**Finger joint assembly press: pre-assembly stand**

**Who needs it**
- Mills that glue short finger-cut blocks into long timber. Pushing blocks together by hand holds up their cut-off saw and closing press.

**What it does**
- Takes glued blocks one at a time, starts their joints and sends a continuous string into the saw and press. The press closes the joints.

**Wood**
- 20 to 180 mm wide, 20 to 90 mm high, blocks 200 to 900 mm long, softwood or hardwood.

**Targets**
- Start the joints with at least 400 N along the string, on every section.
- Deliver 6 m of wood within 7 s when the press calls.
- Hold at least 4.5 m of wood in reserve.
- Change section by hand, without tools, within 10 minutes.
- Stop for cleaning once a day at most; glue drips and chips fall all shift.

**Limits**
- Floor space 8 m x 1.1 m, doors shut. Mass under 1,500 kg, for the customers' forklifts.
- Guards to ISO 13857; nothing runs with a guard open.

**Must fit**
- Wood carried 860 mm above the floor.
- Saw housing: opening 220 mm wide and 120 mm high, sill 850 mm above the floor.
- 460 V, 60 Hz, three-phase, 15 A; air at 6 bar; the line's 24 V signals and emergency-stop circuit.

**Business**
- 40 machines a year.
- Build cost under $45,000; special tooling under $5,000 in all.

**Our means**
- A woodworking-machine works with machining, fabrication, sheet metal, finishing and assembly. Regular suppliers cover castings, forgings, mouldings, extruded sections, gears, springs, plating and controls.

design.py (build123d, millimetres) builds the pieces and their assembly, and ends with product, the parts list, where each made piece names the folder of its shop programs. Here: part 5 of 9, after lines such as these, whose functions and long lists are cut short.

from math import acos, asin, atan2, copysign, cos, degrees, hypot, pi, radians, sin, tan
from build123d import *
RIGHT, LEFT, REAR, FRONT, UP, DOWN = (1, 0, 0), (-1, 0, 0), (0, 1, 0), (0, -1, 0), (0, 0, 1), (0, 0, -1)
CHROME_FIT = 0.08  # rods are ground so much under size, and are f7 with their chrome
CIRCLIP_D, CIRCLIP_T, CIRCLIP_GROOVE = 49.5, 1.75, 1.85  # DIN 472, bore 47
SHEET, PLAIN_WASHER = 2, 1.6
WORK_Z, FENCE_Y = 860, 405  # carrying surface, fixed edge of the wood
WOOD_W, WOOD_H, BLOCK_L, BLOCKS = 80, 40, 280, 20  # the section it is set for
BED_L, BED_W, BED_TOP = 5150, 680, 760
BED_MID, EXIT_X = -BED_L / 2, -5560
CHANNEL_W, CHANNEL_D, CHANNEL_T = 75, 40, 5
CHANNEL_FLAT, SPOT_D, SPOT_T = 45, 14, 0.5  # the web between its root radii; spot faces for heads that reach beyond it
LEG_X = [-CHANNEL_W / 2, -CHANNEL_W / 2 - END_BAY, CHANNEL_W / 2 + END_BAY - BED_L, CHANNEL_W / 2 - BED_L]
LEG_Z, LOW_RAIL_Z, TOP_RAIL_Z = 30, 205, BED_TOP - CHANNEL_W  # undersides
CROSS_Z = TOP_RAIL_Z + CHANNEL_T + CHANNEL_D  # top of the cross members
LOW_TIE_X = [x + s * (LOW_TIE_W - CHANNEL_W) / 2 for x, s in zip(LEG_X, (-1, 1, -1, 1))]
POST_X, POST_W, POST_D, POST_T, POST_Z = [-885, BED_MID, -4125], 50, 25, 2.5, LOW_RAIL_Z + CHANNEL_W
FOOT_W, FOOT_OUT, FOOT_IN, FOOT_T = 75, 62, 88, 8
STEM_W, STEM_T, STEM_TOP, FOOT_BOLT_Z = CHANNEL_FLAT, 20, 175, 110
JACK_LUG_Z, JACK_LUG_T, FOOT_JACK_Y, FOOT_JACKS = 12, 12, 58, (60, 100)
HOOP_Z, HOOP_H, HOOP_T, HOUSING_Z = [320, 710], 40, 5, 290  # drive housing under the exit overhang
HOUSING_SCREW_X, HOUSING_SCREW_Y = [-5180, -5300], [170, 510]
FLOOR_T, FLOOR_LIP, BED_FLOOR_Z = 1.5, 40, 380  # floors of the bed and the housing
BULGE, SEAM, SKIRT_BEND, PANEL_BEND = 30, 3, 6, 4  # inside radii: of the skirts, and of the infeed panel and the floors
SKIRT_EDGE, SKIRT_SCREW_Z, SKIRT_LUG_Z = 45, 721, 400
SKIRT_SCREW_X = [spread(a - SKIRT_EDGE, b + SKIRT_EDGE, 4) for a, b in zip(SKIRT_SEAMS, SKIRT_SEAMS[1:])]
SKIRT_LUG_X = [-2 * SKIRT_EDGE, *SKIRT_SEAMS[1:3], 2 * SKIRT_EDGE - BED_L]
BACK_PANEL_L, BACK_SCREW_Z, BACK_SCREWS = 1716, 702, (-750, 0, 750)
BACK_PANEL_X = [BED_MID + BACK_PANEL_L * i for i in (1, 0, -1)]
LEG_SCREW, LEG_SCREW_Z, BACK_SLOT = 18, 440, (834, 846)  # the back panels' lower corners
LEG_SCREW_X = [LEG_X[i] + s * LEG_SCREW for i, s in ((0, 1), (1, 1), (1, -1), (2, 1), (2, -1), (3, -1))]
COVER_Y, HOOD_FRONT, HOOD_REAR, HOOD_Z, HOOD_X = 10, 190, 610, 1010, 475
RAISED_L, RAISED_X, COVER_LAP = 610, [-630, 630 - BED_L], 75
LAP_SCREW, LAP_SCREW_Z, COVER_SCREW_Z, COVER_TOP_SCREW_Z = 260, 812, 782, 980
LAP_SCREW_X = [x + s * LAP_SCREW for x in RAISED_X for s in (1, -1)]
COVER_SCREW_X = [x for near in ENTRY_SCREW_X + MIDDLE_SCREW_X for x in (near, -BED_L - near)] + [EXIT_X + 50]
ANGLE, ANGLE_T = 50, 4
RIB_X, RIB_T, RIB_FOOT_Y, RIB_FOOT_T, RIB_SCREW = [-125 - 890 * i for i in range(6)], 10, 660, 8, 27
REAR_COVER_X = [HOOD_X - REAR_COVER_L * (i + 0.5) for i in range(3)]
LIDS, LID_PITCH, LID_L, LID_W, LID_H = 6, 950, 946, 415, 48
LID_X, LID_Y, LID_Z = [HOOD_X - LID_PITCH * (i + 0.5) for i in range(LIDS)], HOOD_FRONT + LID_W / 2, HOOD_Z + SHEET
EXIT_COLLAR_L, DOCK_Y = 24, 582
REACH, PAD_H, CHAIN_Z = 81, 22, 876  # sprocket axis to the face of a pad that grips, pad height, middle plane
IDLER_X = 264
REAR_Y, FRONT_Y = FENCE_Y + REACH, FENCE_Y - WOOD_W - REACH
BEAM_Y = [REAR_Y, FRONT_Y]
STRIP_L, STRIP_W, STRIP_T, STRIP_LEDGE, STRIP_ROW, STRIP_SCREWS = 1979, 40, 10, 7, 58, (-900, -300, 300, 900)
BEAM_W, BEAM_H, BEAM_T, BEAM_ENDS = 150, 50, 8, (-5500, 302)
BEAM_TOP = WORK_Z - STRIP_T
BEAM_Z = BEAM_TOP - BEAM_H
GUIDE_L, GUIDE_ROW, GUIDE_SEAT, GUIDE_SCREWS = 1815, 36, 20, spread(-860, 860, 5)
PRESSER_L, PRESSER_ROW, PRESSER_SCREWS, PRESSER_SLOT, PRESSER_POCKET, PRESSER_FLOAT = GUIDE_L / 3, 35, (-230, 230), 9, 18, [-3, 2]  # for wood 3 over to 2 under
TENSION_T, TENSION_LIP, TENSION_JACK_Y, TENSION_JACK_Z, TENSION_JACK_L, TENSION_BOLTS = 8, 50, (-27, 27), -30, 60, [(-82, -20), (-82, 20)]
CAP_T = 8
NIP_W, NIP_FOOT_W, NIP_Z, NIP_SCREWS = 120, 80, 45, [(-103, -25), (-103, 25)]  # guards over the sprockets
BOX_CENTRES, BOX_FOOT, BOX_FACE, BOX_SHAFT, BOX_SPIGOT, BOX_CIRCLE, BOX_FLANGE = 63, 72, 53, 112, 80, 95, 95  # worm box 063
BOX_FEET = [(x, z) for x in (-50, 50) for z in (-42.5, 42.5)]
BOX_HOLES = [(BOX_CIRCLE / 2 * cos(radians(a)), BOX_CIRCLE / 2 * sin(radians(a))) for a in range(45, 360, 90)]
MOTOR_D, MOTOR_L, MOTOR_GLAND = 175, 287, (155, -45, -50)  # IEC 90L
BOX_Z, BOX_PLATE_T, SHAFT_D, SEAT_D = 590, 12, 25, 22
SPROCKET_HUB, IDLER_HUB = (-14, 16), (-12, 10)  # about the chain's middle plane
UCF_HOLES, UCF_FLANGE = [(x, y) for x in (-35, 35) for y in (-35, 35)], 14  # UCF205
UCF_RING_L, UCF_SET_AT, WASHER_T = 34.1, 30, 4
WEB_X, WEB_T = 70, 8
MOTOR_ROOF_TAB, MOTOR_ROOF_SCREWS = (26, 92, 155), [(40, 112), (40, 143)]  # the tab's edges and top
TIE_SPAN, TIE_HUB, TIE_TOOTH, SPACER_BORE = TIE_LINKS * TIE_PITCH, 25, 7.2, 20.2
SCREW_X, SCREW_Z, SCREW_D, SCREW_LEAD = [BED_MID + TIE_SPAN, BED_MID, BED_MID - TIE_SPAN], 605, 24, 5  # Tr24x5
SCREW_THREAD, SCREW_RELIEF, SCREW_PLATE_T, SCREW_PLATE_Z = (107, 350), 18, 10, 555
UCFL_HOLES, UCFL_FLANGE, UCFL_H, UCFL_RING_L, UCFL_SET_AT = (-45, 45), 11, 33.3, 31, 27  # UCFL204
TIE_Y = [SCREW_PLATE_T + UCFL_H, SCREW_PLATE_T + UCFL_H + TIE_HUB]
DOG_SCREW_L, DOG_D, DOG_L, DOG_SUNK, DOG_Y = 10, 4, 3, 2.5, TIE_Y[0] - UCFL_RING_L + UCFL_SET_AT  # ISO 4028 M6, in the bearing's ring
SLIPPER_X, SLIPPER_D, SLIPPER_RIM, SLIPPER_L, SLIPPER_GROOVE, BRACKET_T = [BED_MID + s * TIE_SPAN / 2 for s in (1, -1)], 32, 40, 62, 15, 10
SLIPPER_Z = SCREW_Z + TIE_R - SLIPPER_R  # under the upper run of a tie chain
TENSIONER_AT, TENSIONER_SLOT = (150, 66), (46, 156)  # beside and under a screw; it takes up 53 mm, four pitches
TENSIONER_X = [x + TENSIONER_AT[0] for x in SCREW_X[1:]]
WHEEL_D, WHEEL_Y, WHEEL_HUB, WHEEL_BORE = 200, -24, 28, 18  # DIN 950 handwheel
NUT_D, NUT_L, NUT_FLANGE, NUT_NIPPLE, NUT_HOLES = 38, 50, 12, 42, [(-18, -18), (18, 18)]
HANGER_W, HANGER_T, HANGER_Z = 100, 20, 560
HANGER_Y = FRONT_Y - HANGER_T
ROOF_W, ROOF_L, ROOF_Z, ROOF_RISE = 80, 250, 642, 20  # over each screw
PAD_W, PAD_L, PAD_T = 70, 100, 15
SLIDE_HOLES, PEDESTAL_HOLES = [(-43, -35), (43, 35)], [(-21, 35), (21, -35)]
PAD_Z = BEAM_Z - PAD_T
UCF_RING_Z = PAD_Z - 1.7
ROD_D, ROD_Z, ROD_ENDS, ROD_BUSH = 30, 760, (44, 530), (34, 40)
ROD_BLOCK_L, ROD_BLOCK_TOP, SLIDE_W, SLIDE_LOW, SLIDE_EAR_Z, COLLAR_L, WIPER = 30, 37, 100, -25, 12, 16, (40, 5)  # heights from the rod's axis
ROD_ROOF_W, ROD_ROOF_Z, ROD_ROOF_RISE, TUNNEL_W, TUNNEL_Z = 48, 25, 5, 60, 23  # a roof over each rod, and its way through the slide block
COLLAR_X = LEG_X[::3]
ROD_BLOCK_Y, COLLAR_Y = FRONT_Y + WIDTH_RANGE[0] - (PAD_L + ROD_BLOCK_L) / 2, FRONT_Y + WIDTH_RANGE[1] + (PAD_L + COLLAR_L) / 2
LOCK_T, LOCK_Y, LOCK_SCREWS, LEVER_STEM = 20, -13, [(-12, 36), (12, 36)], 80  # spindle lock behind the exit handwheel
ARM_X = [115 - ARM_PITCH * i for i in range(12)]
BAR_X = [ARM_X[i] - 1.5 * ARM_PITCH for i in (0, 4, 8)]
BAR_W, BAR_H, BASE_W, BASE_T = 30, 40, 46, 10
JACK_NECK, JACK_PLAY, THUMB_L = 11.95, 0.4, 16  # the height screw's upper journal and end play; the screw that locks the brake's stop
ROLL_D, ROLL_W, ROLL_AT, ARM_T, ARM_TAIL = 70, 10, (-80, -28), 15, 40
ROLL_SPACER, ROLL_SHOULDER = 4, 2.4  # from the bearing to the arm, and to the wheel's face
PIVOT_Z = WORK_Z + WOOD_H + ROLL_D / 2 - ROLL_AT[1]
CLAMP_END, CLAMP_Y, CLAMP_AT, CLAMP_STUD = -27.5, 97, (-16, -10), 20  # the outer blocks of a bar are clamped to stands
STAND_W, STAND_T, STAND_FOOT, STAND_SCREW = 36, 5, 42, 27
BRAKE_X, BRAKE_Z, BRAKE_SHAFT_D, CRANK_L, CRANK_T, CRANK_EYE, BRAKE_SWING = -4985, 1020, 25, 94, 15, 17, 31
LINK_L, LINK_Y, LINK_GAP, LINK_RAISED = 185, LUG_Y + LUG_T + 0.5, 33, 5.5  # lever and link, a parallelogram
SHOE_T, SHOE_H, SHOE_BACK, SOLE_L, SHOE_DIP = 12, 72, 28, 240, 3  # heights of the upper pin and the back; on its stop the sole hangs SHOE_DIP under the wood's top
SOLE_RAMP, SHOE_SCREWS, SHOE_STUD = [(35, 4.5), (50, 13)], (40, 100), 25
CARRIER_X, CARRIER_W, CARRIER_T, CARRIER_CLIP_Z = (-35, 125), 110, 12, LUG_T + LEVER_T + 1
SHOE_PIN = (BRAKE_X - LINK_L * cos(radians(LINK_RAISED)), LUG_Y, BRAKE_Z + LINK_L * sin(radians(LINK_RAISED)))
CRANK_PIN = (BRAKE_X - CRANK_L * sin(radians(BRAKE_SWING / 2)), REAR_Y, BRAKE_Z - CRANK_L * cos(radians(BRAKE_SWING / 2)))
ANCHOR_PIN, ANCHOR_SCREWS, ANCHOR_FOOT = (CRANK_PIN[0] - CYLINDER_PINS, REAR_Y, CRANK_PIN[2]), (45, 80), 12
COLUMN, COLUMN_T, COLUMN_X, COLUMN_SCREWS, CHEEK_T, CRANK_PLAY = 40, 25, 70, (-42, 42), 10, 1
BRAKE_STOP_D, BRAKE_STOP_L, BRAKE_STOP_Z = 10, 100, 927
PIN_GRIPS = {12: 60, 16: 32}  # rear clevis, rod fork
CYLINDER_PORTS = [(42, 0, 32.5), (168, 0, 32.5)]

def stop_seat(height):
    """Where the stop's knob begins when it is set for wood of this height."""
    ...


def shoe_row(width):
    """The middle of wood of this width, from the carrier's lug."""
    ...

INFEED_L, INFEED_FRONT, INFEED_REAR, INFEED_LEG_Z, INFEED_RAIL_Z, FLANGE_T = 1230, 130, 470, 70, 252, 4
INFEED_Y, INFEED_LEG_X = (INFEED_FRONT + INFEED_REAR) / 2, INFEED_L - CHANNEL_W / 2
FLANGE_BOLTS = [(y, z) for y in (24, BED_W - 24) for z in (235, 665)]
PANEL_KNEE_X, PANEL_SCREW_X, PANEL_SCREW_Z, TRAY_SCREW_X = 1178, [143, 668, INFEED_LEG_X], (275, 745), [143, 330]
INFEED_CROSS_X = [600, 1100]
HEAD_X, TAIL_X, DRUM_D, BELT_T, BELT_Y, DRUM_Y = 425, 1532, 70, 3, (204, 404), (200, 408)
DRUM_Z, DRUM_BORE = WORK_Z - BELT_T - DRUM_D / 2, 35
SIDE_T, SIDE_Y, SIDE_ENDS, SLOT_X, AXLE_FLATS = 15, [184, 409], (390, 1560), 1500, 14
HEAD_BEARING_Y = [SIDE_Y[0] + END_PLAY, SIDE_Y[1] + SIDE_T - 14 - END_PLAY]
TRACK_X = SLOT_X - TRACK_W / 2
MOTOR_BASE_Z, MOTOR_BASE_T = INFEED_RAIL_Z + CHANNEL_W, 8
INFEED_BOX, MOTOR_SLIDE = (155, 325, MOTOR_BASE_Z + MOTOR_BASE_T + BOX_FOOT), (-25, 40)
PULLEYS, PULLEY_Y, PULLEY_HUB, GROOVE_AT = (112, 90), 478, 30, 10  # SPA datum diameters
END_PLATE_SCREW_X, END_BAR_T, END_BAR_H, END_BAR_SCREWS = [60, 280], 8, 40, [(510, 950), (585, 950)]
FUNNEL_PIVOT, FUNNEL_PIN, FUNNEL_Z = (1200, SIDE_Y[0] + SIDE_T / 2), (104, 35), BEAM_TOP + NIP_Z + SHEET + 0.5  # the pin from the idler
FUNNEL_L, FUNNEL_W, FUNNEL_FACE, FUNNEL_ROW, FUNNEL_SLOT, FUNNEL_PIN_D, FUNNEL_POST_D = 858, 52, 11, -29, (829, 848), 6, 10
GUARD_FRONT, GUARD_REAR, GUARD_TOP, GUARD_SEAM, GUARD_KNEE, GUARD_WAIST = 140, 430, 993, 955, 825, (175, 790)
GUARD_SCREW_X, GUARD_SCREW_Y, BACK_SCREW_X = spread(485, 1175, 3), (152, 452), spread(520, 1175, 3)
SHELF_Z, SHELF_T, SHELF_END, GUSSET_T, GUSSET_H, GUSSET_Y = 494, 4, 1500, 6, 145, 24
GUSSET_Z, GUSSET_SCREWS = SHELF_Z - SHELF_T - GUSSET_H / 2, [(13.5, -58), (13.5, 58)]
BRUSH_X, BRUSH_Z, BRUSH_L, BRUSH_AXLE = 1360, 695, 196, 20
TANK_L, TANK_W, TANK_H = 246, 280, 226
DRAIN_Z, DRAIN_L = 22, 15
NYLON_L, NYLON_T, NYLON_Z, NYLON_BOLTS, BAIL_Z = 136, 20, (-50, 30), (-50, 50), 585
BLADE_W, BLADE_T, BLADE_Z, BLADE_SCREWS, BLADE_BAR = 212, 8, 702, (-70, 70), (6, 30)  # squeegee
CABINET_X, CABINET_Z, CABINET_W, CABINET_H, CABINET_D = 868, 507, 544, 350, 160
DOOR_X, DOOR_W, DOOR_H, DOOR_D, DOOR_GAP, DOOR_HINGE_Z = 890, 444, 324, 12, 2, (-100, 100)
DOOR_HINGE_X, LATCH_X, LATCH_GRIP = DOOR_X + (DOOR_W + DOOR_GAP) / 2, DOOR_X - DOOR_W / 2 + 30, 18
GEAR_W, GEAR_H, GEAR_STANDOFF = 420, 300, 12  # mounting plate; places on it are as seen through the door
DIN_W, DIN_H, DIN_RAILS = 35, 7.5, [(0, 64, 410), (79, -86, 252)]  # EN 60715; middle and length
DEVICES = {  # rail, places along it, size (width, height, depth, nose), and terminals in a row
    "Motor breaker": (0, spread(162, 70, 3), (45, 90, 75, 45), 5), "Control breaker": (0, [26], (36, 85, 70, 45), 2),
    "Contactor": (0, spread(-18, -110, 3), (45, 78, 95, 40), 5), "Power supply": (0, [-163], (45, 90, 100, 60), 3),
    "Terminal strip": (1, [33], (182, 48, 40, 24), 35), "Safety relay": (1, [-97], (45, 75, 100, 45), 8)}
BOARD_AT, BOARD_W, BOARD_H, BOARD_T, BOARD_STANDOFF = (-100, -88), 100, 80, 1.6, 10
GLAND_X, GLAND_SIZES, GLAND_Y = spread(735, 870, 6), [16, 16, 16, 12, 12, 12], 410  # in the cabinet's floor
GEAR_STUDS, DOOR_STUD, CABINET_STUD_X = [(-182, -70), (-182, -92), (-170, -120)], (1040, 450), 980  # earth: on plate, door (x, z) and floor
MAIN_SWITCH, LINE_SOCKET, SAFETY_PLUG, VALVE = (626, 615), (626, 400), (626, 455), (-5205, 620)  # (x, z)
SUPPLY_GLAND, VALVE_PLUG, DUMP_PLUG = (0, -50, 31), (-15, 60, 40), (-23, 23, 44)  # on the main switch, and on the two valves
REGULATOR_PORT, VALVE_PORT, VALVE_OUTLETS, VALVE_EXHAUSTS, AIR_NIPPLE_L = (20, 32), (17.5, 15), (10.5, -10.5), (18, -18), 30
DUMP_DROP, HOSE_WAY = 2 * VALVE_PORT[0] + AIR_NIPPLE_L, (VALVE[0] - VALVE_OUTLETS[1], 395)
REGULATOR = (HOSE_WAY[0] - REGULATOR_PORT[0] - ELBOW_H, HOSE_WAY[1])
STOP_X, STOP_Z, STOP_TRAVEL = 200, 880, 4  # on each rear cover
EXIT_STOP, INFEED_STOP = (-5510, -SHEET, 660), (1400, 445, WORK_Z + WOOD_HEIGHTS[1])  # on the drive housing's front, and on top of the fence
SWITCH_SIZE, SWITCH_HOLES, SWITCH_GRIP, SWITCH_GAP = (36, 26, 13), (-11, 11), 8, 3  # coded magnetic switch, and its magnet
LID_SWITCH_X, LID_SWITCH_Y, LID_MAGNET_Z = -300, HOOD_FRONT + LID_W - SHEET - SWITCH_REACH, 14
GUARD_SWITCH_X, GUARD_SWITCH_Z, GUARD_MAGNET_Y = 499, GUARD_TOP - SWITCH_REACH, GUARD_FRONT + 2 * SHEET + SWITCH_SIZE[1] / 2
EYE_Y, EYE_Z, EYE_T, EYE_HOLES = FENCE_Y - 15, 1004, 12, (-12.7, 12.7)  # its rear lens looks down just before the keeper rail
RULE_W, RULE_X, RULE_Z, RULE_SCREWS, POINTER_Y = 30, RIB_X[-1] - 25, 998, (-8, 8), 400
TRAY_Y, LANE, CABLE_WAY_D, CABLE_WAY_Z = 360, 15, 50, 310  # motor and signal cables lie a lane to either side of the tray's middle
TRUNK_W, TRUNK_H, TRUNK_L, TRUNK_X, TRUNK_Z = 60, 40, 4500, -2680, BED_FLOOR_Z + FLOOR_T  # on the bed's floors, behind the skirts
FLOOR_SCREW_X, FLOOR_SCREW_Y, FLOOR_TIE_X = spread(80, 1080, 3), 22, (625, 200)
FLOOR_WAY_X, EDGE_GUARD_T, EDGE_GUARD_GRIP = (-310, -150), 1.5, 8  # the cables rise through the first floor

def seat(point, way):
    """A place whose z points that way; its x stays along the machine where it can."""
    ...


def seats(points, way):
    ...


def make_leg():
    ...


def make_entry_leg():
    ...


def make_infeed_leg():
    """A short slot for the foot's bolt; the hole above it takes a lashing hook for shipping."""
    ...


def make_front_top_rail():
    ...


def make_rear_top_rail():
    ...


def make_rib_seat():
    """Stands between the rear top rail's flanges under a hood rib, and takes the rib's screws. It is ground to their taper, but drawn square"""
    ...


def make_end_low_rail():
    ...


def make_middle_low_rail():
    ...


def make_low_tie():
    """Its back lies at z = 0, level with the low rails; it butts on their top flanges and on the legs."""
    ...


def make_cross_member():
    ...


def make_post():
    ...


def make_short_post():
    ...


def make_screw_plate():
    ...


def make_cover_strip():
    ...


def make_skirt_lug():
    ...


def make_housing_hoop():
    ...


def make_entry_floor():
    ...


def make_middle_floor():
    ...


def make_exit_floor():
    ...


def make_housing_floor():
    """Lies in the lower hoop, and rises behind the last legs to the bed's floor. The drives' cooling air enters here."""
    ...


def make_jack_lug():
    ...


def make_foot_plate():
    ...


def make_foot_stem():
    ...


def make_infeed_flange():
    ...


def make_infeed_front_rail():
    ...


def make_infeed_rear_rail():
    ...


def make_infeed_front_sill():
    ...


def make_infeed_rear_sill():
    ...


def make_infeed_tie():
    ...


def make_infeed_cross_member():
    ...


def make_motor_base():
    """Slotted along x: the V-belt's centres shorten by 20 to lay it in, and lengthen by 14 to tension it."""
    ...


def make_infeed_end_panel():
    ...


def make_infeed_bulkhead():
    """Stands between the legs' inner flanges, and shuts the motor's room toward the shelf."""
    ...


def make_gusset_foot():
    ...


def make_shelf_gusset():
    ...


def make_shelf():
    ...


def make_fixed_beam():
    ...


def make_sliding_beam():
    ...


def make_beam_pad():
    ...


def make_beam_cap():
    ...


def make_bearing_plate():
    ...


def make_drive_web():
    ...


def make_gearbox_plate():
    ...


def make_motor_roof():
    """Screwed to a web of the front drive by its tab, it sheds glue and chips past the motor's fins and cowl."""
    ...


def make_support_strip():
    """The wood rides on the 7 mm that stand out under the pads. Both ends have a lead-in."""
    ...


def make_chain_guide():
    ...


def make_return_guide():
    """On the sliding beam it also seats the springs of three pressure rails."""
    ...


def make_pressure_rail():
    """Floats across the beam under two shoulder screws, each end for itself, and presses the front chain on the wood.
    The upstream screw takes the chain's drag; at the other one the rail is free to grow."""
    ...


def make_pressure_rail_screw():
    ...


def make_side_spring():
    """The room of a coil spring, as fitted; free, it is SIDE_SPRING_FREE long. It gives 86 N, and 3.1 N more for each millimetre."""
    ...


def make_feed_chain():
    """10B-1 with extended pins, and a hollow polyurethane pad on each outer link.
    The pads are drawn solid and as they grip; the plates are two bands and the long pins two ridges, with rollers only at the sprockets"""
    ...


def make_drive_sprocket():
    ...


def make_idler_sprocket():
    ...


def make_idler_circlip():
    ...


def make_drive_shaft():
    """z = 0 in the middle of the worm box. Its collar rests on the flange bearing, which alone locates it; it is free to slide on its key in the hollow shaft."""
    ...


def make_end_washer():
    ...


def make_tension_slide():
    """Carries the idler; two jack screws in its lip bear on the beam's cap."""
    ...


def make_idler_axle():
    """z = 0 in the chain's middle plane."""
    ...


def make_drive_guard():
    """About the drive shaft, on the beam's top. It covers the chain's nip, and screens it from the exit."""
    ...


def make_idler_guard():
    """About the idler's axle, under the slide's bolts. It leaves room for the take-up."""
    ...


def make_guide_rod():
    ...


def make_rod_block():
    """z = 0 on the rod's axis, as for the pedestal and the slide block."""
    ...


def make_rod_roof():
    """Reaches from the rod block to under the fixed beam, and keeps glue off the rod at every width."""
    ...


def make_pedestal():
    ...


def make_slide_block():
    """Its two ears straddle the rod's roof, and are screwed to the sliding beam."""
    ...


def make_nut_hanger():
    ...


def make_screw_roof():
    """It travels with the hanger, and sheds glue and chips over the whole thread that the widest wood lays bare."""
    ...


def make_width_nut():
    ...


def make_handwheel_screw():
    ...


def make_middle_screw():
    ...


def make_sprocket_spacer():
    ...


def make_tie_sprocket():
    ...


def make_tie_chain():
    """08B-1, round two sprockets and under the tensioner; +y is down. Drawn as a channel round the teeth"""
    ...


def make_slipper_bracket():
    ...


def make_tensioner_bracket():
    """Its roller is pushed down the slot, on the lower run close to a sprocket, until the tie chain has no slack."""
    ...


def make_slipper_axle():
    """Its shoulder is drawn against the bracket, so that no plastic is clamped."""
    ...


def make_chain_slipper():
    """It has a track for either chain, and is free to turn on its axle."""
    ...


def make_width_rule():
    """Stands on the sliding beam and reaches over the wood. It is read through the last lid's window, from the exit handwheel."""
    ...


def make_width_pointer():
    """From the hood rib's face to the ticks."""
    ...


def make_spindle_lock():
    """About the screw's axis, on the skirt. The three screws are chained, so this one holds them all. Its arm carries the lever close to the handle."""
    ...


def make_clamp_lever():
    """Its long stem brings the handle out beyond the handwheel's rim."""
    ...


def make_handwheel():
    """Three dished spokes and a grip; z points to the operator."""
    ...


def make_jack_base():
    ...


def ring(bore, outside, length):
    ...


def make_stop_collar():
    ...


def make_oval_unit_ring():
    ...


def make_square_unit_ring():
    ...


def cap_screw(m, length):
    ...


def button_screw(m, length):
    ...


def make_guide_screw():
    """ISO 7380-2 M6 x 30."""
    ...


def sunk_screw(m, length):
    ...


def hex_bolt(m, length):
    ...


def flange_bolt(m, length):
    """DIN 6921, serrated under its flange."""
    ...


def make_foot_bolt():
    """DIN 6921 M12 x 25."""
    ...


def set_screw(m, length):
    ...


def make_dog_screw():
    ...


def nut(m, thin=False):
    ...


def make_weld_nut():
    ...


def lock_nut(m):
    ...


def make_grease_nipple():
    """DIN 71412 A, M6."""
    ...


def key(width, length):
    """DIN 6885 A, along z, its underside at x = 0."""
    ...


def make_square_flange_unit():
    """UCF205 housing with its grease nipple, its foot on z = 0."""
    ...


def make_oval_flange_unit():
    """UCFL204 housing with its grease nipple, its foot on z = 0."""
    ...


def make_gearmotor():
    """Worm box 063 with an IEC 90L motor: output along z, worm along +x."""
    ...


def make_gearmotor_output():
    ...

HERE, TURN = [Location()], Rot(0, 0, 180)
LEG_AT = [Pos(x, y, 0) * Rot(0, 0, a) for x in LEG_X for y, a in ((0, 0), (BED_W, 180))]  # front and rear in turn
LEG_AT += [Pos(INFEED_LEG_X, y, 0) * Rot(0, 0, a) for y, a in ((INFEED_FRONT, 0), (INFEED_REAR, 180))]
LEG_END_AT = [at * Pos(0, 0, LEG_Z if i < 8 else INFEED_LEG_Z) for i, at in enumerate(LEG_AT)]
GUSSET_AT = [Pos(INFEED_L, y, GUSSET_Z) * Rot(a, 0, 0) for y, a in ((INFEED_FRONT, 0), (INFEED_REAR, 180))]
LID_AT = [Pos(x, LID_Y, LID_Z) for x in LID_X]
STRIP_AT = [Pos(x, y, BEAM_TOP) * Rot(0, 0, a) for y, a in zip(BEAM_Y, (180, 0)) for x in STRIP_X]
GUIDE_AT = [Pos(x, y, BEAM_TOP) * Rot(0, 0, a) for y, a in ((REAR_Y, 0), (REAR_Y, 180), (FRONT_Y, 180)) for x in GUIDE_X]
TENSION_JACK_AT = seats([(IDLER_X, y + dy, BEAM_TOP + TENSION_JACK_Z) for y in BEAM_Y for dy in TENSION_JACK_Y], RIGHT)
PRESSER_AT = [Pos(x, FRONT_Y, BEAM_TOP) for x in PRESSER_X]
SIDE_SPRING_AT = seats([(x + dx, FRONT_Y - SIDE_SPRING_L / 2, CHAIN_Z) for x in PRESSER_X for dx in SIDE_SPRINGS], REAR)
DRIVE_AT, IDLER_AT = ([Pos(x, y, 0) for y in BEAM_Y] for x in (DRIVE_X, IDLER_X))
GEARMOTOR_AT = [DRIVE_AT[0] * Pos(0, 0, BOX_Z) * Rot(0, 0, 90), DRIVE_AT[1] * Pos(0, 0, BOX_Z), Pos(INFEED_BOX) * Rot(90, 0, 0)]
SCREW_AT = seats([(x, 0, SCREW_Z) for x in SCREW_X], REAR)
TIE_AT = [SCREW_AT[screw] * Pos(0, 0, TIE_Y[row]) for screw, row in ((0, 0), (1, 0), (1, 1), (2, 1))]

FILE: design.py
SLIPPER_AT = seats([(x, CHANNEL_D, z) for row, z in ((SLIPPER_X, SLIPPER_Z), (TENSIONER_X, SCREW_Z - TENSIONER_AT[1])) for x in row], REAR)
SLIDE_END_AT = [seat((x, FRONT_Y - way[1] * PAD_L / 2, ROD_Z), way) for way in (REAR, FRONT) for x in LEG_X]
NIPPLE_AT = seats([(x, HANGER_Y + NUT_NIPPLE, SCREW_Z - NUT_D / 2) for x in SCREW_X], DOWN) + seats([(x - PAD_W / 2, FRONT_Y, ROD_Z) for x in LEG_X], LEFT)
JACK_AT = [Pos(x, REAR_Y, 0) for x in BAR_X]
ARM_AT = [Pos(x, FENCE_Y, PIVOT_Z) for x in ARM_X]
OUTER_ARM_AT, INNER_ARM_AT = ([at for i, at in enumerate(ARM_AT) if i % 4 in which] for which in ((0, 3), (1, 2)))
STAND_AT = [at * Pos(CLAMP_AT[0], CLAMP_Y, BEAM_TOP - PIVOT_Z) for at in OUTER_ARM_AT]
BAR_KNOB_AT = [at * seat((CLAMP_AT[0], CLAMP_Y + STAND_T, CLAMP_AT[1]), REAR) for at in OUTER_ARM_AT]
ROLL_SEAT = [at * seat((ROLL_AT[0], -ROLL_SPACER, ROLL_AT[1]), FRONT) for at in ARM_AT]
HEAD_AT, TAIL_AT, PULLEY_AT = seats([(HEAD_X, 0, DRUM_Z), (TAIL_X, 0, DRUM_Z), (INFEED_BOX[0], 0, INFEED_BOX[2])], REAR)
BRUSH_AT = seat((BRUSH_X, INFEED_Y, BRUSH_Z), REAR)
NYLON_AT = [Pos(BRUSH_X, INFEED_Y, BRUSH_Z) * Rot(0, 0, a) * Pos(0, TANK_W / 2, 0) for a in (180, 0)]
BAIL_AT = Pos(BRUSH_X, INFEED_Y - TANK_W / 2 - 7, BAIL_Z)
DRAIN_AT = [seat((BRUSH_X, INFEED_Y + TANK_W / 2, SHELF_Z + DRAIN_Z), REAR)]
SHAFT_END_AT = [at * Pos(0, 0, CHAIN_Z + SPROCKET_HUB[1]) for at in DRIVE_AT]
SHAFT_END_AT += [PULLEY_AT * seat((0, 0, z), way) for z, way in ((PULLEY_Y + PULLEY_HUB, UP), (INFEED_BOX[1] - BOX_SHAFT / 2, DOWN))]
HUB_END_AT = [at * seat((0, 0, WHEEL_Y - WHEEL_HUB), DOWN) for at in SCREW_AT[::2]] + [HEAD_AT * Pos(0, 0, PULLEY_Y + PULLEY_HUB)]
BEARING_6204_AT = [at * Pos(0, 0, CHAIN_Z - 7) for at in IDLER_AT] + [HEAD_AT * Pos(0, 0, y) for y in HEAD_BEARING_Y]
BEARING_6004_AT = [TAIL_AT * Pos(0, 0, y) for y in (DRUM_Y[0], DRUM_Y[1] - 12)]
GEARBOX_BOLT_AT = [at * Pos(x, y, BOX_Z + BOX_FACE + BOX_PLATE_T) for at in DRIVE_AT for x, y in BOX_HOLES]
GEARBOX_BOLT_AT += seats([(INFEED_BOX[0] + x, INFEED_BOX[1] + y, MOTOR_BASE_Z) for x, y in BOX_FEET], DOWN)
BRAKE_BOLTS = [(BRAKE_X + COLUMN_X + x, REAR_Y, BEAM_TOP + BASE_T + scale) for x, scale in zip(COLUMN_SCREWS, (0, SHEET))]
BRAKE_BOLTS += [(ANCHOR_PIN[0] + x, REAR_Y, BEAM_TOP + ANCHOR_FOOT) for x in ANCHOR_SCREWS]
CLEVIS_AT, FORK_AT = ([Plane((x, y - PIN_GRIPS[d] / 2, z), x_dir=DOWN, z_dir=REAR).location] for d, (x, y, z) in ((12, ANCHOR_PIN), (16, CRANK_PIN)))
SIDE_FACES = [(SIDE_Y[0], FRONT), (SIDE_Y[1] + SIDE_T, REAR)]
TRACK_AT = [seat((TRACK_X, y, DRUM_Z), way) for y, way in SIDE_FACES]
LEVER_AT = seat((SCREW_X[2] - 10 - LEVER_STEM, LOCK_Y, SCREW_Z), LEFT) * Rot(0, 0, 135)
THUMB_AT = [seat((BRAKE_X + COLUMN_X, REAR_Y - BRAKE_STOP_D / 2 - THUMB_L, BRAKE_STOP_Z), FRONT)]
BRAKE_STOP_AT = seat((stop_seat(WOOD_H), REAR_Y, BRAKE_STOP_Z), RIGHT)
SHOE_AT, CARRIER_PIN_AT = Pos(SHOE_PIN) * Pos(0, shoe_row(WOOD_W), 0), [seat(SHOE_PIN, REAR)]
SHOE_KNOB_AT = [SHOE_AT * Pos(x, 0, SHOE_BACK - SHOE_H + CARRIER_T) for x in SHOE_SCREWS]
LINK_AT = [Pos(BRAKE_X, LINK_Y, BRAKE_Z - drop) * Rot(0, LINK_RAISED, 0) for drop in (0, LINK_GAP)]
LINK_EYE_AT = [LINK_AT[0] * Pos(-LINK_L, 0, 0), LINK_AT[1] * Pos(-LINK_L, 0, 0), LINK_AT[1]]
LINK_PIN_AT = [at * seat((0, y, 0), way) for at, (y, way) in zip(LINK_EYE_AT[1:], ((-0.5, REAR), (ARM_T + 0.5, FRONT)))]
FUNNEL_PIN_AT = IDLER_AT[1] * Pos(*FUNNEL_PIN, BEAM_TOP + NIP_Z)
FUNNEL_REACH = Vector(IDLER_X, FRONT_Y) + Vector(FUNNEL_PIN) - Vector(FUNNEL_PIVOT)
FUNNEL_POST_AT = Pos(*FUNNEL_PIVOT, FUNNEL_Z)
FUNNEL_AT = FUNNEL_POST_AT * Rot(0, 0, degrees(asin(FUNNEL_ROW / FUNNEL_REACH.length) - atan2(FUNNEL_REACH.Y, -FUNNEL_REACH.X)))
BLADE_AT = [Pos(BRUSH_X + TANK_L / 2, INFEED_Y, BLADE_Z)]
SKIRT_SCREWS = [(x, -SHEET, SKIRT_SCREW_Z) for row in SKIRT_SCREW_X for x in row]
SKIRT_SCREWS += [(x, -BULGE - SHEET, SKIRT_LUG_Z) for row in SKIRT_SCREW_X for x in row[::3]]
BACK_PANEL_SCREWS = [(x + dx, BACK_SCREW_Z) for x in BACK_PANEL_X for dx in BACK_SCREWS] + [(x, LEG_SCREW_Z) for x in LEG_SCREW_X]
HOUSING_SCREW_AT = [seat((x, y, z), way) for y, way in ((-SHEET, FRONT), (BED_W + SHEET, REAR)) for x in HOUSING_SCREW_X for z in HOOP_Z]
HOUSING_SCREW_AT += seats([(EXIT_X, y, z) for y in HOUSING_SCREW_Y for z in HOOP_Z], LEFT)
INFEED_PANEL_SCREWS = [(x, INFEED_FRONT - SHEET, z) for z, row in zip(PANEL_SCREW_Z, (PANEL_SCREW_X, PANEL_SCREW_X[1:])) for x in row]
INFEED_PANEL_SCREWS += [(x, INFEED_FRONT - 2 * SHEET, PANEL_SCREW_Z[1]) for x in TRAY_SCREW_X]
COVER_SCREWS = [(x, y - SHEET, z) for x in COVER_SCREW_X for y, z in ((COVER_Y, COVER_SCREW_Z), (HOOD_FRONT, COVER_TOP_SCREW_Z))]
COVER_SCREWS += [(x, y - 2 * SHEET, z) for x in LAP_SCREW_X for y, z in ((COVER_Y, LAP_SCREW_Z), (HOOD_FRONT, COVER_TOP_SCREW_Z))]
COVER_SCREWS += [(x, COVER_Y - 2 * SHEET, COVER_SCREW_Z) for x in RAISED_X]
GUARD_SCREWS = [(x, y, BED_TOP + SHEET) for y, row in zip(GUARD_SCREW_Y, (GUARD_SCREW_X, BACK_SCREW_X + END_PLATE_SCREW_X)) for x in row]
SWITCH_AT = [Pos(x + LID_SWITCH_X, LID_SWITCH_Y, HOOD_Z) for x in LID_X] + [seat((GUARD_SWITCH_X, GUARD_FRONT + SHEET, GUARD_SWITCH_Z), REAR)]
MAGNET_AT = [at * seat((LID_SWITCH_X, LID_W / 2 - SHEET, LID_MAGNET_Z), FRONT) for at in LID_AT]
MAGNET_AT += [seat((GUARD_SWITCH_X, GUARD_MAGNET_Y, GUARD_TOP), DOWN)]
ON_STUDS = MAGNET_AT + SWITCH_AT[LIDS:]
DOCK_AT = [Plane((EXIT_X + SWITCH_SIZE[1] / 2, DOCK_Y, HOOD_Z - ANGLE_T), x_dir=REAR, z_dir=DOWN).location]
EYE_AT = [Plane((RIB_X[0] - RIB_T / 2, EYE_Y, EYE_Z), x_dir=FRONT, z_dir=LEFT).location]


def from_behind(x, z, y):
    """A place on a face that looks to the rear, upright for one who stands there."""
    return Plane((x, y, z), x_dir=LEFT, z_dir=REAR).location


GEAR_AT = from_behind(DOOR_X, CABINET_Z, INFEED_REAR - CABINET_D + GEAR_STANDOFF + SHEET)
RAIL_AT = [GEAR_AT * Pos(x, y) for x, y, _ in DIN_RAILS]
DEVICE_AT = {name: [RAIL_AT[rail] * Pos(x, 0) for x in places] for name, (rail, places, *_) in DEVICES.items()}
BOARD_SEAT = [GEAR_AT * Pos(*BOARD_AT, BOARD_STANDOFF - SHEET)]
LATCH_AT = [from_behind(LATCH_X, CABINET_Z, INFEED_REAR + SHEET)]
STOP_AT = [from_behind(x + STOP_X, STOP_Z, BED_W + SHEET) for x in REAR_COVER_X] + [seat(EXIT_STOP, FRONT), Pos(INFEED_STOP)]
ISOLATOR_AT, SOCKET_AT, PLUG_AT = (from_behind(*at, INFEED_REAR + SHEET) for at in (MAIN_SWITCH, LINE_SOCKET, SAFETY_PLUG))
REGULATOR_AT, VALVE_AT = from_behind(*REGULATOR, BED_W + SHEET), Plane((VALVE[0], BED_W, VALVE[1]), x_dir=UP, z_dir=FRONT).location
INLET_AT = REGULATOR_AT * seat((REGULATOR_PORT[0], 0, REGULATOR_PORT[1]), RIGHT)
ELBOW_AT = REGULATOR_AT * seat((-REGULATOR_PORT[0], 0, REGULATOR_PORT[1]), LEFT)
DUMP_AT = VALVE_AT * Pos(-DUMP_DROP, 0, 0)
FITTING_AT = [at * seat((way[0] * VALVE_PORT[0], y, VALVE_PORT[1]), way)
              for at, ports, way in ((DUMP_AT, VALVE_OUTLETS[1:], LEFT), (VALVE_AT, VALVE_OUTLETS, RIGHT)) for y in ports]
SILENCER_AT = [at * seat((-VALVE_PORT[0], y, VALVE_PORT[1]), LEFT) for at, ports in ((VALVE_AT, VALVE_EXHAUSTS), (DUMP_AT, VALVE_OUTLETS[:1])) for y in ports]
THROTTLE_AT = [Pos(ANCHOR_PIN) * Pos(port) for port in CYLINDER_PORTS]
GLAND_AT = seats([(x, GLAND_Y, CABINET_Z - CABINET_H / 2) for x in GLAND_X], DOWN)
MOTOR_GLAND_AT, SUPPLY_GLAND_AT = [at * seat(MOTOR_GLAND, DOWN) for at in GEARMOTOR_AT], ISOLATOR_AT * seat(SUPPLY_GLAND, FRONT)
STUD_AT = [GEAR_AT * Pos(x, y, -SHEET) for x, y in GEAR_STUDS] + [seat((DOOR_STUD[0], INFEED_REAR + SHEET, DOOR_STUD[1]), FRONT)]
STUD_AT += [Pos(CABINET_STUD_X, GLAND_Y, CABINET_Z - CABINET_H / 2)]
FLOOR_SCREWS = [(x, y, INFEED_RAIL_Z - FLOOR_T) for x in FLOOR_SCREW_X for y in (INFEED_FRONT + FLOOR_SCREW_Y, INFEED_REAR - FLOOR_SCREW_Y)]
EDGE_GUARD_AT = [seat((FLOOR_WAY_X[0], TRAY_Y, BED_FLOOR_Z + FLOOR_T / 2), RIGHT), Pos(-BED_L - FLOOR_T / 2, TRAY_Y, TRUNK_Z) * Rot(0, 0, 90)]
BEHIND_SHEET = seat((0, 0, -SHEET), DOWN)


def low_rails(bays):
    z = LOW_RAIL_Z + CHANNEL_W / 2
    front = [Plane((LEG_X[i + 1] + CHANNEL_W / 2, 0, z), x_dir=DOWN, z_dir=RIGHT).location for i in bays]
    return front + [Plane((LEG_X[i + 1] + CHANNEL_W / 2, BED_W, z), x_dir=UP, z_dir=RIGHT).location for i in bays]


def on(places, *offsets):
    """Each offset, a point or a place, on each of the places."""
    return [at * (step if isinstance(step, Location) else Pos(step)) for at in places for step in offsets]


COPIES = {}


def copies(name, piece, places):
    COPIES[name] = [f"{name}-{i + 1}" for i in range(len(places))]
    return [at * piece for at in on(HERE, *places)]


if __name__ == "__main__":
    assembly = Compound(children=[
        *copies("Front top rail", make_front_top_rail(), HERE),  # Front top rail
        *copies("Rear top rail", make_rear_top_rail(), HERE),  # Rear top rail
        *copies("Rib seat", make_rib_seat(), [(x, 0, 0) for x in RIB_X]),  # Rib seat
        *copies("Entry leg", make_entry_leg(), LEG_END_AT[:2]),  # Entry leg
        *copies("Leg", make_leg(), LEG_END_AT[2:8]),  # Leg
        *copies("End low rail", make_end_low_rail(), low_rails((0, 2))),  # End low rail
        *copies("Middle low rail", make_middle_low_rail(), low_rails((1,))),  # Middle low rail
        *copies("Low tie", make_low_tie(), [(x, 0, POST_Z) for x in LOW_TIE_X]),  # Low tie
        *copies("Cross member", make_cross_member(), [(x, 0, CROSS_Z) for x in LEG_X]),  # Cross member
        *copies("Post", make_post(), [(x, POST_D / 2, POST_Z) for x in POST_X[::2]] + [(x, BED_W - POST_D / 2, POST_Z) for x in POST_X]),  # Post
        *copies("Short post", make_short_post(), [(BED_MID, POST_D / 2, POST_Z)]),  # Short post
        *copies("Screw plate", make_screw_plate(), [(x, 0, SCREW_Z) for x in SCREW_X]),  # Screw plate
        *copies("Cover strip", make_cover_strip(), HERE),  # Cover strip
        *copies("Skirt lug", make_skirt_lug(), [(x, -BULGE / 2, SKIRT_LUG_Z) for x in SKIRT_LUG_X]),  # Skirt lug
        *copies("Housing hoop", make_housing_hoop(), [(0, 0, z) for z in HOOP_Z]),  # Housing hoop
        *copies("Entry floor", make_entry_floor(), HERE),  # Entry floor
        *copies("Middle floor", make_middle_floor(), HERE),  # Middle floor
        *copies("Exit floor", make_exit_floor(), HERE),  # Exit floor
        *copies("Housing floor", make_housing_floor(), HERE),  # Housing floor
        *copies("Jack lug", make_jack_lug(), on(LEG_END_AT, (0, 0, JACK_LUG_Z))),  # Jack lug
        *copies("Foot plate", make_foot_plate(), LEG_AT),  # Foot plate
        *copies("Foot stem", make_foot_stem(), LEG_AT),  # Foot stem
        *copies("Foot bolt", make_foot_bolt(), on(LEG_AT, seat((0, 0, FOOT_BOLT_Z), FRONT))),  # Foot bolt
        *copies("Levelling bolt", hex_bolt(12, FOOT_JACKS[0]), on(LEG_AT[:8], (0, FOOT_JACK_Y, FOOT_T + FOOT_JACKS[0]))),  # Levelling bolt
        *copies("Long levelling bolt", hex_bolt(12, FOOT_JACKS[1]), on(LEG_AT[8:], (0, FOOT_JACK_Y, FOOT_T + FOOT_JACKS[1]))),  # Long levelling bolt

        *copies("Infeed flange", make_infeed_flange(), HERE),  # Infeed flange
        *copies("Infeed front rail", make_infeed_front_rail(), HERE),  # Infeed front rail
        *copies("Infeed rear rail", make_infeed_rear_rail(), HERE),  # Infeed rear rail
        *copies("Infeed front sill", make_infeed_front_sill(), HERE),  # Infeed front sill
        *copies("Infeed rear sill", make_infeed_rear_sill(), HERE),  # Infeed rear sill
        *copies("Infeed leg", make_infeed_leg(), LEG_END_AT[8:]),  # Infeed leg
        *copies("Infeed tie", make_infeed_tie(), [Plane((INFEED_L, INFEED_FRONT + CHANNEL_D, INFEED_RAIL_Z + CHANNEL_W / 2), x_dir=DOWN, z_dir=REAR).location]),  # Infeed tie
        *copies("Infeed cross member", make_infeed_cross_member(), [(x, 0, CROSS_Z) for x in INFEED_CROSS_X]),  # Infeed cross member
        *copies("Motor base", make_motor_base(), [(*INFEED_BOX[:2], MOTOR_BASE_Z)]),  # Motor base
        *copies("Infeed end panel", make_infeed_end_panel(), HERE),  # Infeed end panel
        *copies("Infeed bulkhead", make_infeed_bulkhead(), HERE),  # Infeed bulkhead
        *copies("Gusset foot", make_gusset_foot(), GUSSET_AT),  # Gusset foot
        *copies("Shelf gusset", make_shelf_gusset(), [(INFEED_L + GUSSET_T, y, SHELF_Z - SHELF_T) for y in (INFEED_FRONT + GUSSET_Y, INFEED_REAR - GUSSET_Y)]),  # Shelf gusset
        *copies("Shelf", make_shelf(), HERE),  # Shelf
        *copies("Shelf screw", button_screw(8, 20), on(GUSSET_AT, *seats([(GUSSET_T, y, z) for y, z in GUSSET_SCREWS], RIGHT))),  # Shelf screw
        *copies("Shelf nut", make_weld_nut(), on(GUSSET_AT, *seats([(-CHANNEL_T, y, z) for y, z in GUSSET_SCREWS], LEFT))),  # Shelf nut
        *copies("Flange screw", button_screw(8, 20), seats([(FLANGE_T, y, z) for y, z in FLANGE_BOLTS], RIGHT)),  # Flange screw
        *copies("Flange nut", lock_nut(8), seats([(-CHANNEL_T, y, z) for y, z in FLANGE_BOLTS], LEFT)),  # Flange nut

        *copies("Fixed beam", make_fixed_beam(), [(0, REAR_Y, BEAM_Z + BEAM_H / 2)]),  # Fixed beam
        *copies("Sliding beam", make_sliding_beam(), [(0, FRONT_Y, BEAM_Z + BEAM_H / 2)]),  # Sliding beam
        *copies("Beam pad", make_beam_pad(), [(x, REAR_Y, PAD_Z) for x in LEG_X]),  # Beam pad
        *copies("Beam cap", make_beam_cap(), [(BEAM_ENDS[1], y, BEAM_Z) for y in BEAM_Y]),  # Beam cap
        *copies("Bearing plate", make_bearing_plate(), on(DRIVE_AT, (0, 0, PAD_Z))),  # Bearing plate
        *copies("Drive web", make_drive_web(), on(DRIVE_AT, *[(x, 0, BOX_Z + BOX_FACE + BOX_PLATE_T) for x in (-WEB_X, WEB_X)])),  # Drive web
        *copies("Gearbox plate", make_gearbox_plate(), on(DRIVE_AT, (0, 0, BOX_Z + BOX_FACE))),  # Gearbox plate
        *copies("Motor roof", make_motor_roof(), GEARMOTOR_AT[1:2]),  # Motor roof
        *copies("Motor roof screw", button_screw(6, 10), on(GEARMOTOR_AT[1:2], *seats([(WEB_X + WEB_T / 2 + 3, y, z) for y, z in MOTOR_ROOF_SCREWS], RIGHT))),  # Motor roof screw
        *copies("Support strip", make_support_strip(), STRIP_AT),  # Support strip
        *copies("Strip screw", sunk_screw(6, 20), on(STRIP_AT, *[(x, STRIP_ROW, STRIP_T) for x in STRIP_SCREWS])),  # Strip screw
        *copies("Chain guide", make_chain_guide(), GUIDE_AT[:6]),  # Chain guide
        *copies("Return guide", make_return_guide(), GUIDE_AT[6:]),  # Return guide
        *copies("Guide screw", make_guide_screw(), on(GUIDE_AT, *[(x, GUIDE_ROW, GUIDE_SEAT) for x in GUIDE_SCREWS])),  # Guide screw
        *copies("Pressure rail", make_pressure_rail(), PRESSER_AT),  # Pressure rail
        *copies("Pressure rail screw", make_pressure_rail_screw(), on(PRESSER_AT, *[(x, PRESSER_ROW, 0) for x in PRESSER_SCREWS])),  # Pressure rail screw
        *copies("Side spring", make_side_spring(), SIDE_SPRING_AT),  # Side spring
        *copies("Feed chain", make_feed_chain(), on(DRIVE_AT, (0, 0, CHAIN_Z))),  # Feed chain
        *copies("Drive bearing housing", make_square_flange_unit(), on(DRIVE_AT, seat((0, 0, PAD_Z), DOWN))),  # Drive bearing housing
        *copies("Drive bearing ring", make_square_unit_ring(), on(DRIVE_AT, seat((0, 0, UCF_RING_Z), DOWN))),  # Drive bearing ring

        *copies("Drive set screw", set_screw(6, 6), on(DRIVE_AT, seat((0, SHAFT_D / 2 + 6, UCF_RING_Z - UCF_SET_AT), REAR))),  # Drive set screw
        *copies("Drive bearing bolt", hex_bolt(10, 25), on(DRIVE_AT, *seats([(x, y, PAD_Z - UCF_FLANGE) for x, y in UCF_HOLES], DOWN))),  # Drive bearing bolt
        *copies("Drive shaft", make_drive_shaft(), on(DRIVE_AT, (0, 0, BOX_Z))),  # Drive shaft
        *copies("Drive sprocket", make_drive_sprocket(), on(DRIVE_AT, (0, 0, CHAIN_Z))),  # Drive sprocket
        *copies("Gearmotor", make_gearmotor(), GEARMOTOR_AT),  # Gearmotor
        *copies("Gearmotor output", make_gearmotor_output(), on(DRIVE_AT, (0, 0, BOX_Z)) + [seat(INFEED_BOX, REAR)]),  # Gearmotor output
        *copies("Gearbox key", key(8, 80), on(DRIVE_AT, (SHAFT_D / 2 - 4, 0, BOX_Z)) + on([PULLEY_AT], (SHAFT_D / 2 - 4, 0, INFEED_BOX[1]))),  # Gearbox key
        *copies("Hub key", key(6, 25), on(DRIVE_AT, (7.5, 0, CHAIN_Z + 1)) + on([PULLEY_AT * Pos(7.5, 0), HEAD_AT * Pos(5.5, 0)], (0, 0, PULLEY_Y + PULLEY_HUB / 2))),  # Hub key
        *copies("End washer", make_end_washer(), SHAFT_END_AT),  # End washer
        *copies("End bolt", flange_bolt(8, 20), on(SHAFT_END_AT, (0, 0, WASHER_T))),  # End bolt
        *copies("Drive guard", make_drive_guard(), on(DRIVE_AT, (0, 0, BEAM_TOP))),  # Drive guard
        *copies("Drive guard screw", button_screw(6, 10), on(DRIVE_AT, *[(x, y, BEAM_TOP + SHEET) for x, y in NIP_SCREWS])),  # Drive guard screw
        *copies("Tension slide", make_tension_slide(), on(IDLER_AT, (0, 0, BEAM_TOP))),  # Tension slide
        *copies("Idler guard", make_idler_guard(), on(IDLER_AT, (0, 0, BEAM_TOP))),  # Idler guard
        *copies("Slide bolt", hex_bolt(8, 20), on(IDLER_AT, *[(x, y, BEAM_TOP + TENSION_T + SHEET) for x, y in TENSION_BOLTS])),  # Slide bolt
        *copies("Tension bolt", hex_bolt(10, TENSION_JACK_L), on(TENSION_JACK_AT, (0, 0, BEAM_ENDS[1] + CAP_T + TENSION_JACK_L - IDLER_X))),  # Tension bolt
        *copies("Tension locknut", nut(10), on(TENSION_JACK_AT, (0, 0, TENSION_LIP + TENSION_T))),  # Tension locknut
        *copies("Idler axle", make_idler_axle(), on(IDLER_AT, (0, 0, CHAIN_Z))),  # Idler axle
        *copies("Axle screw", sunk_screw(8, 20), on(IDLER_AT, seat((0, 0, BEAM_TOP), DOWN))),  # Axle screw
        *copies("Inner ring 6204", ring(20, 28.6, 14), BEARING_6204_AT),  # Inner ring 6204
        *copies("Outer ring 6204", ring(28.7, 47, 14), BEARING_6204_AT),  # Outer ring 6204
        *copies("Idler sprocket", make_idler_sprocket(), on(IDLER_AT, (0, 0, CHAIN_Z))),  # Idler sprocket
        *copies("Idler circlip", make_idler_circlip(), on(IDLER_AT, (0, 0, CHAIN_Z - 7 - CIRCLIP_T))),  # Idler circlip
        *copies("Idler washer", ring(8.4, 23, WASHER_T), on(IDLER_AT, (0, 0, CHAIN_Z + 7))),  # Idler washer
        *copies("Idler screw", button_screw(8, 16), on(IDLER_AT, (0, 0, CHAIN_Z + 7 + WASHER_T))),  # Idler screw

        *copies("Guide rod", make_guide_rod(), seats([(x, 0, ROD_Z) for x in LEG_X], REAR)),  # Guide rod
        *copies("Rod block", make_rod_block(), [(x, ROD_BLOCK_Y, ROD_Z) for x in LEG_X]),  # Rod block
        *copies("Rod roof", make_rod_roof(), [(x, ROD_BLOCK_Y + ROD_BLOCK_L / 2, ROD_Z + ROD_ROOF_Z) for x in LEG_X]),  # Rod roof
        *copies("Rod set screw", set_screw(8, 8), [(x, y, ROD_Z + (ROD_D - CHROME_FIT) / 2 + 8) for y, row in ((ROD_BLOCK_Y, LEG_X), (COLLAR_Y, COLLAR_X)) for x in row]),  # Rod set screw
        *copies("Rod block screw", cap_screw(8, 20), seats([(x + dx, ROD_BLOCK_Y, CROSS_Z - CHANNEL_T + SPOT_T) for x in LEG_X for dx, _ in PEDESTAL_HOLES], DOWN)),  # Rod block screw
        *copies("Pedestal", make_pedestal(), [(x, REAR_Y, ROD_Z) for x in LEG_X]),  # Pedestal
        *copies("Pedestal screw", cap_screw(8, 70), seats([(x + dx, REAR_Y + dy, CROSS_Z - CHANNEL_T + SPOT_T) for x in LEG_X for dx, dy in PEDESTAL_HOLES], DOWN)),  # Pedestal screw
        *copies("Stop collar", make_stop_collar(), seats([(x, COLLAR_Y - COLLAR_L / 2, ROD_Z) for x in COLLAR_X], REAR)),  # Stop collar
        *copies("Slide block", make_slide_block(), [(x, FRONT_Y, ROD_Z) for x in LEG_X]),  # Slide block
        *copies("Slide bush", ring(ROD_D, *ROD_BUSH), on(SLIDE_END_AT, (0, 0, WIPER[1]))),  # Slide bush
        *copies("Rod wiper", ring(ROD_D - CHROME_FIT, *WIPER), SLIDE_END_AT),  # Rod wiper
        *copies("Grease nipple", make_grease_nipple(), NIPPLE_AT),  # Grease nipple
        *copies("Slide block screw", cap_screw(8, 35), seats([(x + dx, FRONT_Y + dy, ROD_Z + SLIDE_EAR_Z) for x in LEG_X for dx, dy in SLIDE_HOLES], DOWN)),  # Slide block screw
        *copies("Nut hanger", make_nut_hanger(), [(x, HANGER_Y, HANGER_Z) for x in SCREW_X]),  # Nut hanger
        *copies("Screw roof", make_screw_roof(), [(x, HANGER_Y + HANGER_T, ROOF_Z) for x in SCREW_X]),  # Screw roof
        *copies("Width nut", make_width_nut(), on(SCREW_AT, (0, 0, HANGER_Y))),  # Width nut
        *copies("Nut screw", cap_screw(6, 30), on(SCREW_AT, *seats([(x, y, HANGER_Y) for x, y in NUT_HOLES], DOWN))),  # Nut screw
        *copies("Handwheel screw", make_handwheel_screw(), SCREW_AT[::2]),  # Handwheel screw
        *copies("Middle screw", make_middle_screw(), SCREW_AT[1:2]),  # Middle screw
        *copies("Screw bearing housing", make_oval_flange_unit(), on(SCREW_AT, (0, 0, SCREW_PLATE_T))),  # Screw bearing housing
        *copies("Screw bearing ring", make_oval_unit_ring(), on(SCREW_AT, (0, 0, TIE_Y[0] - UCFL_RING_L))),  # Screw bearing ring
        *copies("Ring set screw", make_dog_screw(), [(x, DOG_Y, SCREW_Z + 10 - DOG_SUNK + DOG_SCREW_L) for x in SCREW_X]),  # Ring set screw
        *copies("Screw bearing bolt", hex_bolt(10, 20), on(SCREW_AT, *[(x, 0, SCREW_PLATE_T + UCFL_FLANGE) for x in UCFL_HOLES])),  # Screw bearing bolt
        *copies("Tie sprocket", make_tie_sprocket(), TIE_AT),  # Tie sprocket
        *copies("Sprocket spacer", make_sprocket_spacer(), [SCREW_AT[0] * Pos(0, 0, TIE_Y[1]), SCREW_AT[2] * Pos(0, 0, TIE_Y[0])]),  # Sprocket spacer
        *copies("Screw key", key(6, 20), on(TIE_AT, (6.5, 0, TIE_HUB / 2)) + on(SCREW_AT[::2], (5.5, 0, WHEEL_Y - WHEEL_HUB / 2))),  # Screw key
        *copies("Tie chain", make_tie_chain(), on(TIE_AT[1::2], (0, 0, TIE_HUB - TIE_TOOTH / 2))),  # Tie chain
        *copies("Slipper bracket", make_slipper_bracket(), [(x, 0, 0) for x in SLIPPER_X]),  # Slipper bracket
        *copies("Tensioner bracket", make_tensioner_bracket(), [(x, 0, 0) for x in TENSIONER_X]),  # Tensioner bracket
        *copies("Chain slipper", make_chain_slipper(), SLIPPER_AT),  # Chain slipper
        *copies("Slipper axle", make_slipper_axle(), SLIPPER_AT),  # Slipper axle
        *copies("Slipper nut", lock_nut(8), on(SLIPPER_AT, seat((0, 0, -BRACKET_T), DOWN))),  # Slipper nut
        *copies("Spindle lock", make_spindle_lock(), [(SCREW_X[2], 0, SCREW_Z)]),  # Spindle lock
        *copies("Spindle lock screw", cap_screw(6, 30), seats([(SCREW_X[2] + x, -SHEET - LOCK_T, SCREW_Z + z) for x, z in LOCK_SCREWS], FRONT)),  # Spindle lock screw
        *copies("Clamp lever", make_clamp_lever(), [LEVER_AT]),  # Clamp lever
        *copies("Handwheel", make_handwheel(), on(SCREW_AT[::2], seat((0, 0, WHEEL_Y), DOWN))),  # Handwheel
        *copies("Hub washer", ring(6.4, 25, 2), HUB_END_AT),  # Hub washer
        *copies("Hub bolt", flange_bolt(6, 16), on(HUB_END_AT, (0, 0, 2))),  # Hub bolt
        *copies("Width rule", make_width_rule(), [(RULE_X, FRONT_Y, 0)]),  # Width rule
        *copies("Rule screw", button_screw(6, 10), [(RULE_X, FRONT_Y + y, BEAM_TOP + SHEET) for y in RULE_SCREWS]),  # Rule screw
        *copies("Width pointer", make_width_pointer(), [(RIB_X[-1] - RIB_T / 2, POINTER_Y, RULE_Z + SHEET + 3)]),  # Width pointer

        *copies("Jack base", make_jack_base(), on(JACK_AT, (0, 0, BEAM_TOP))),  # Jack base
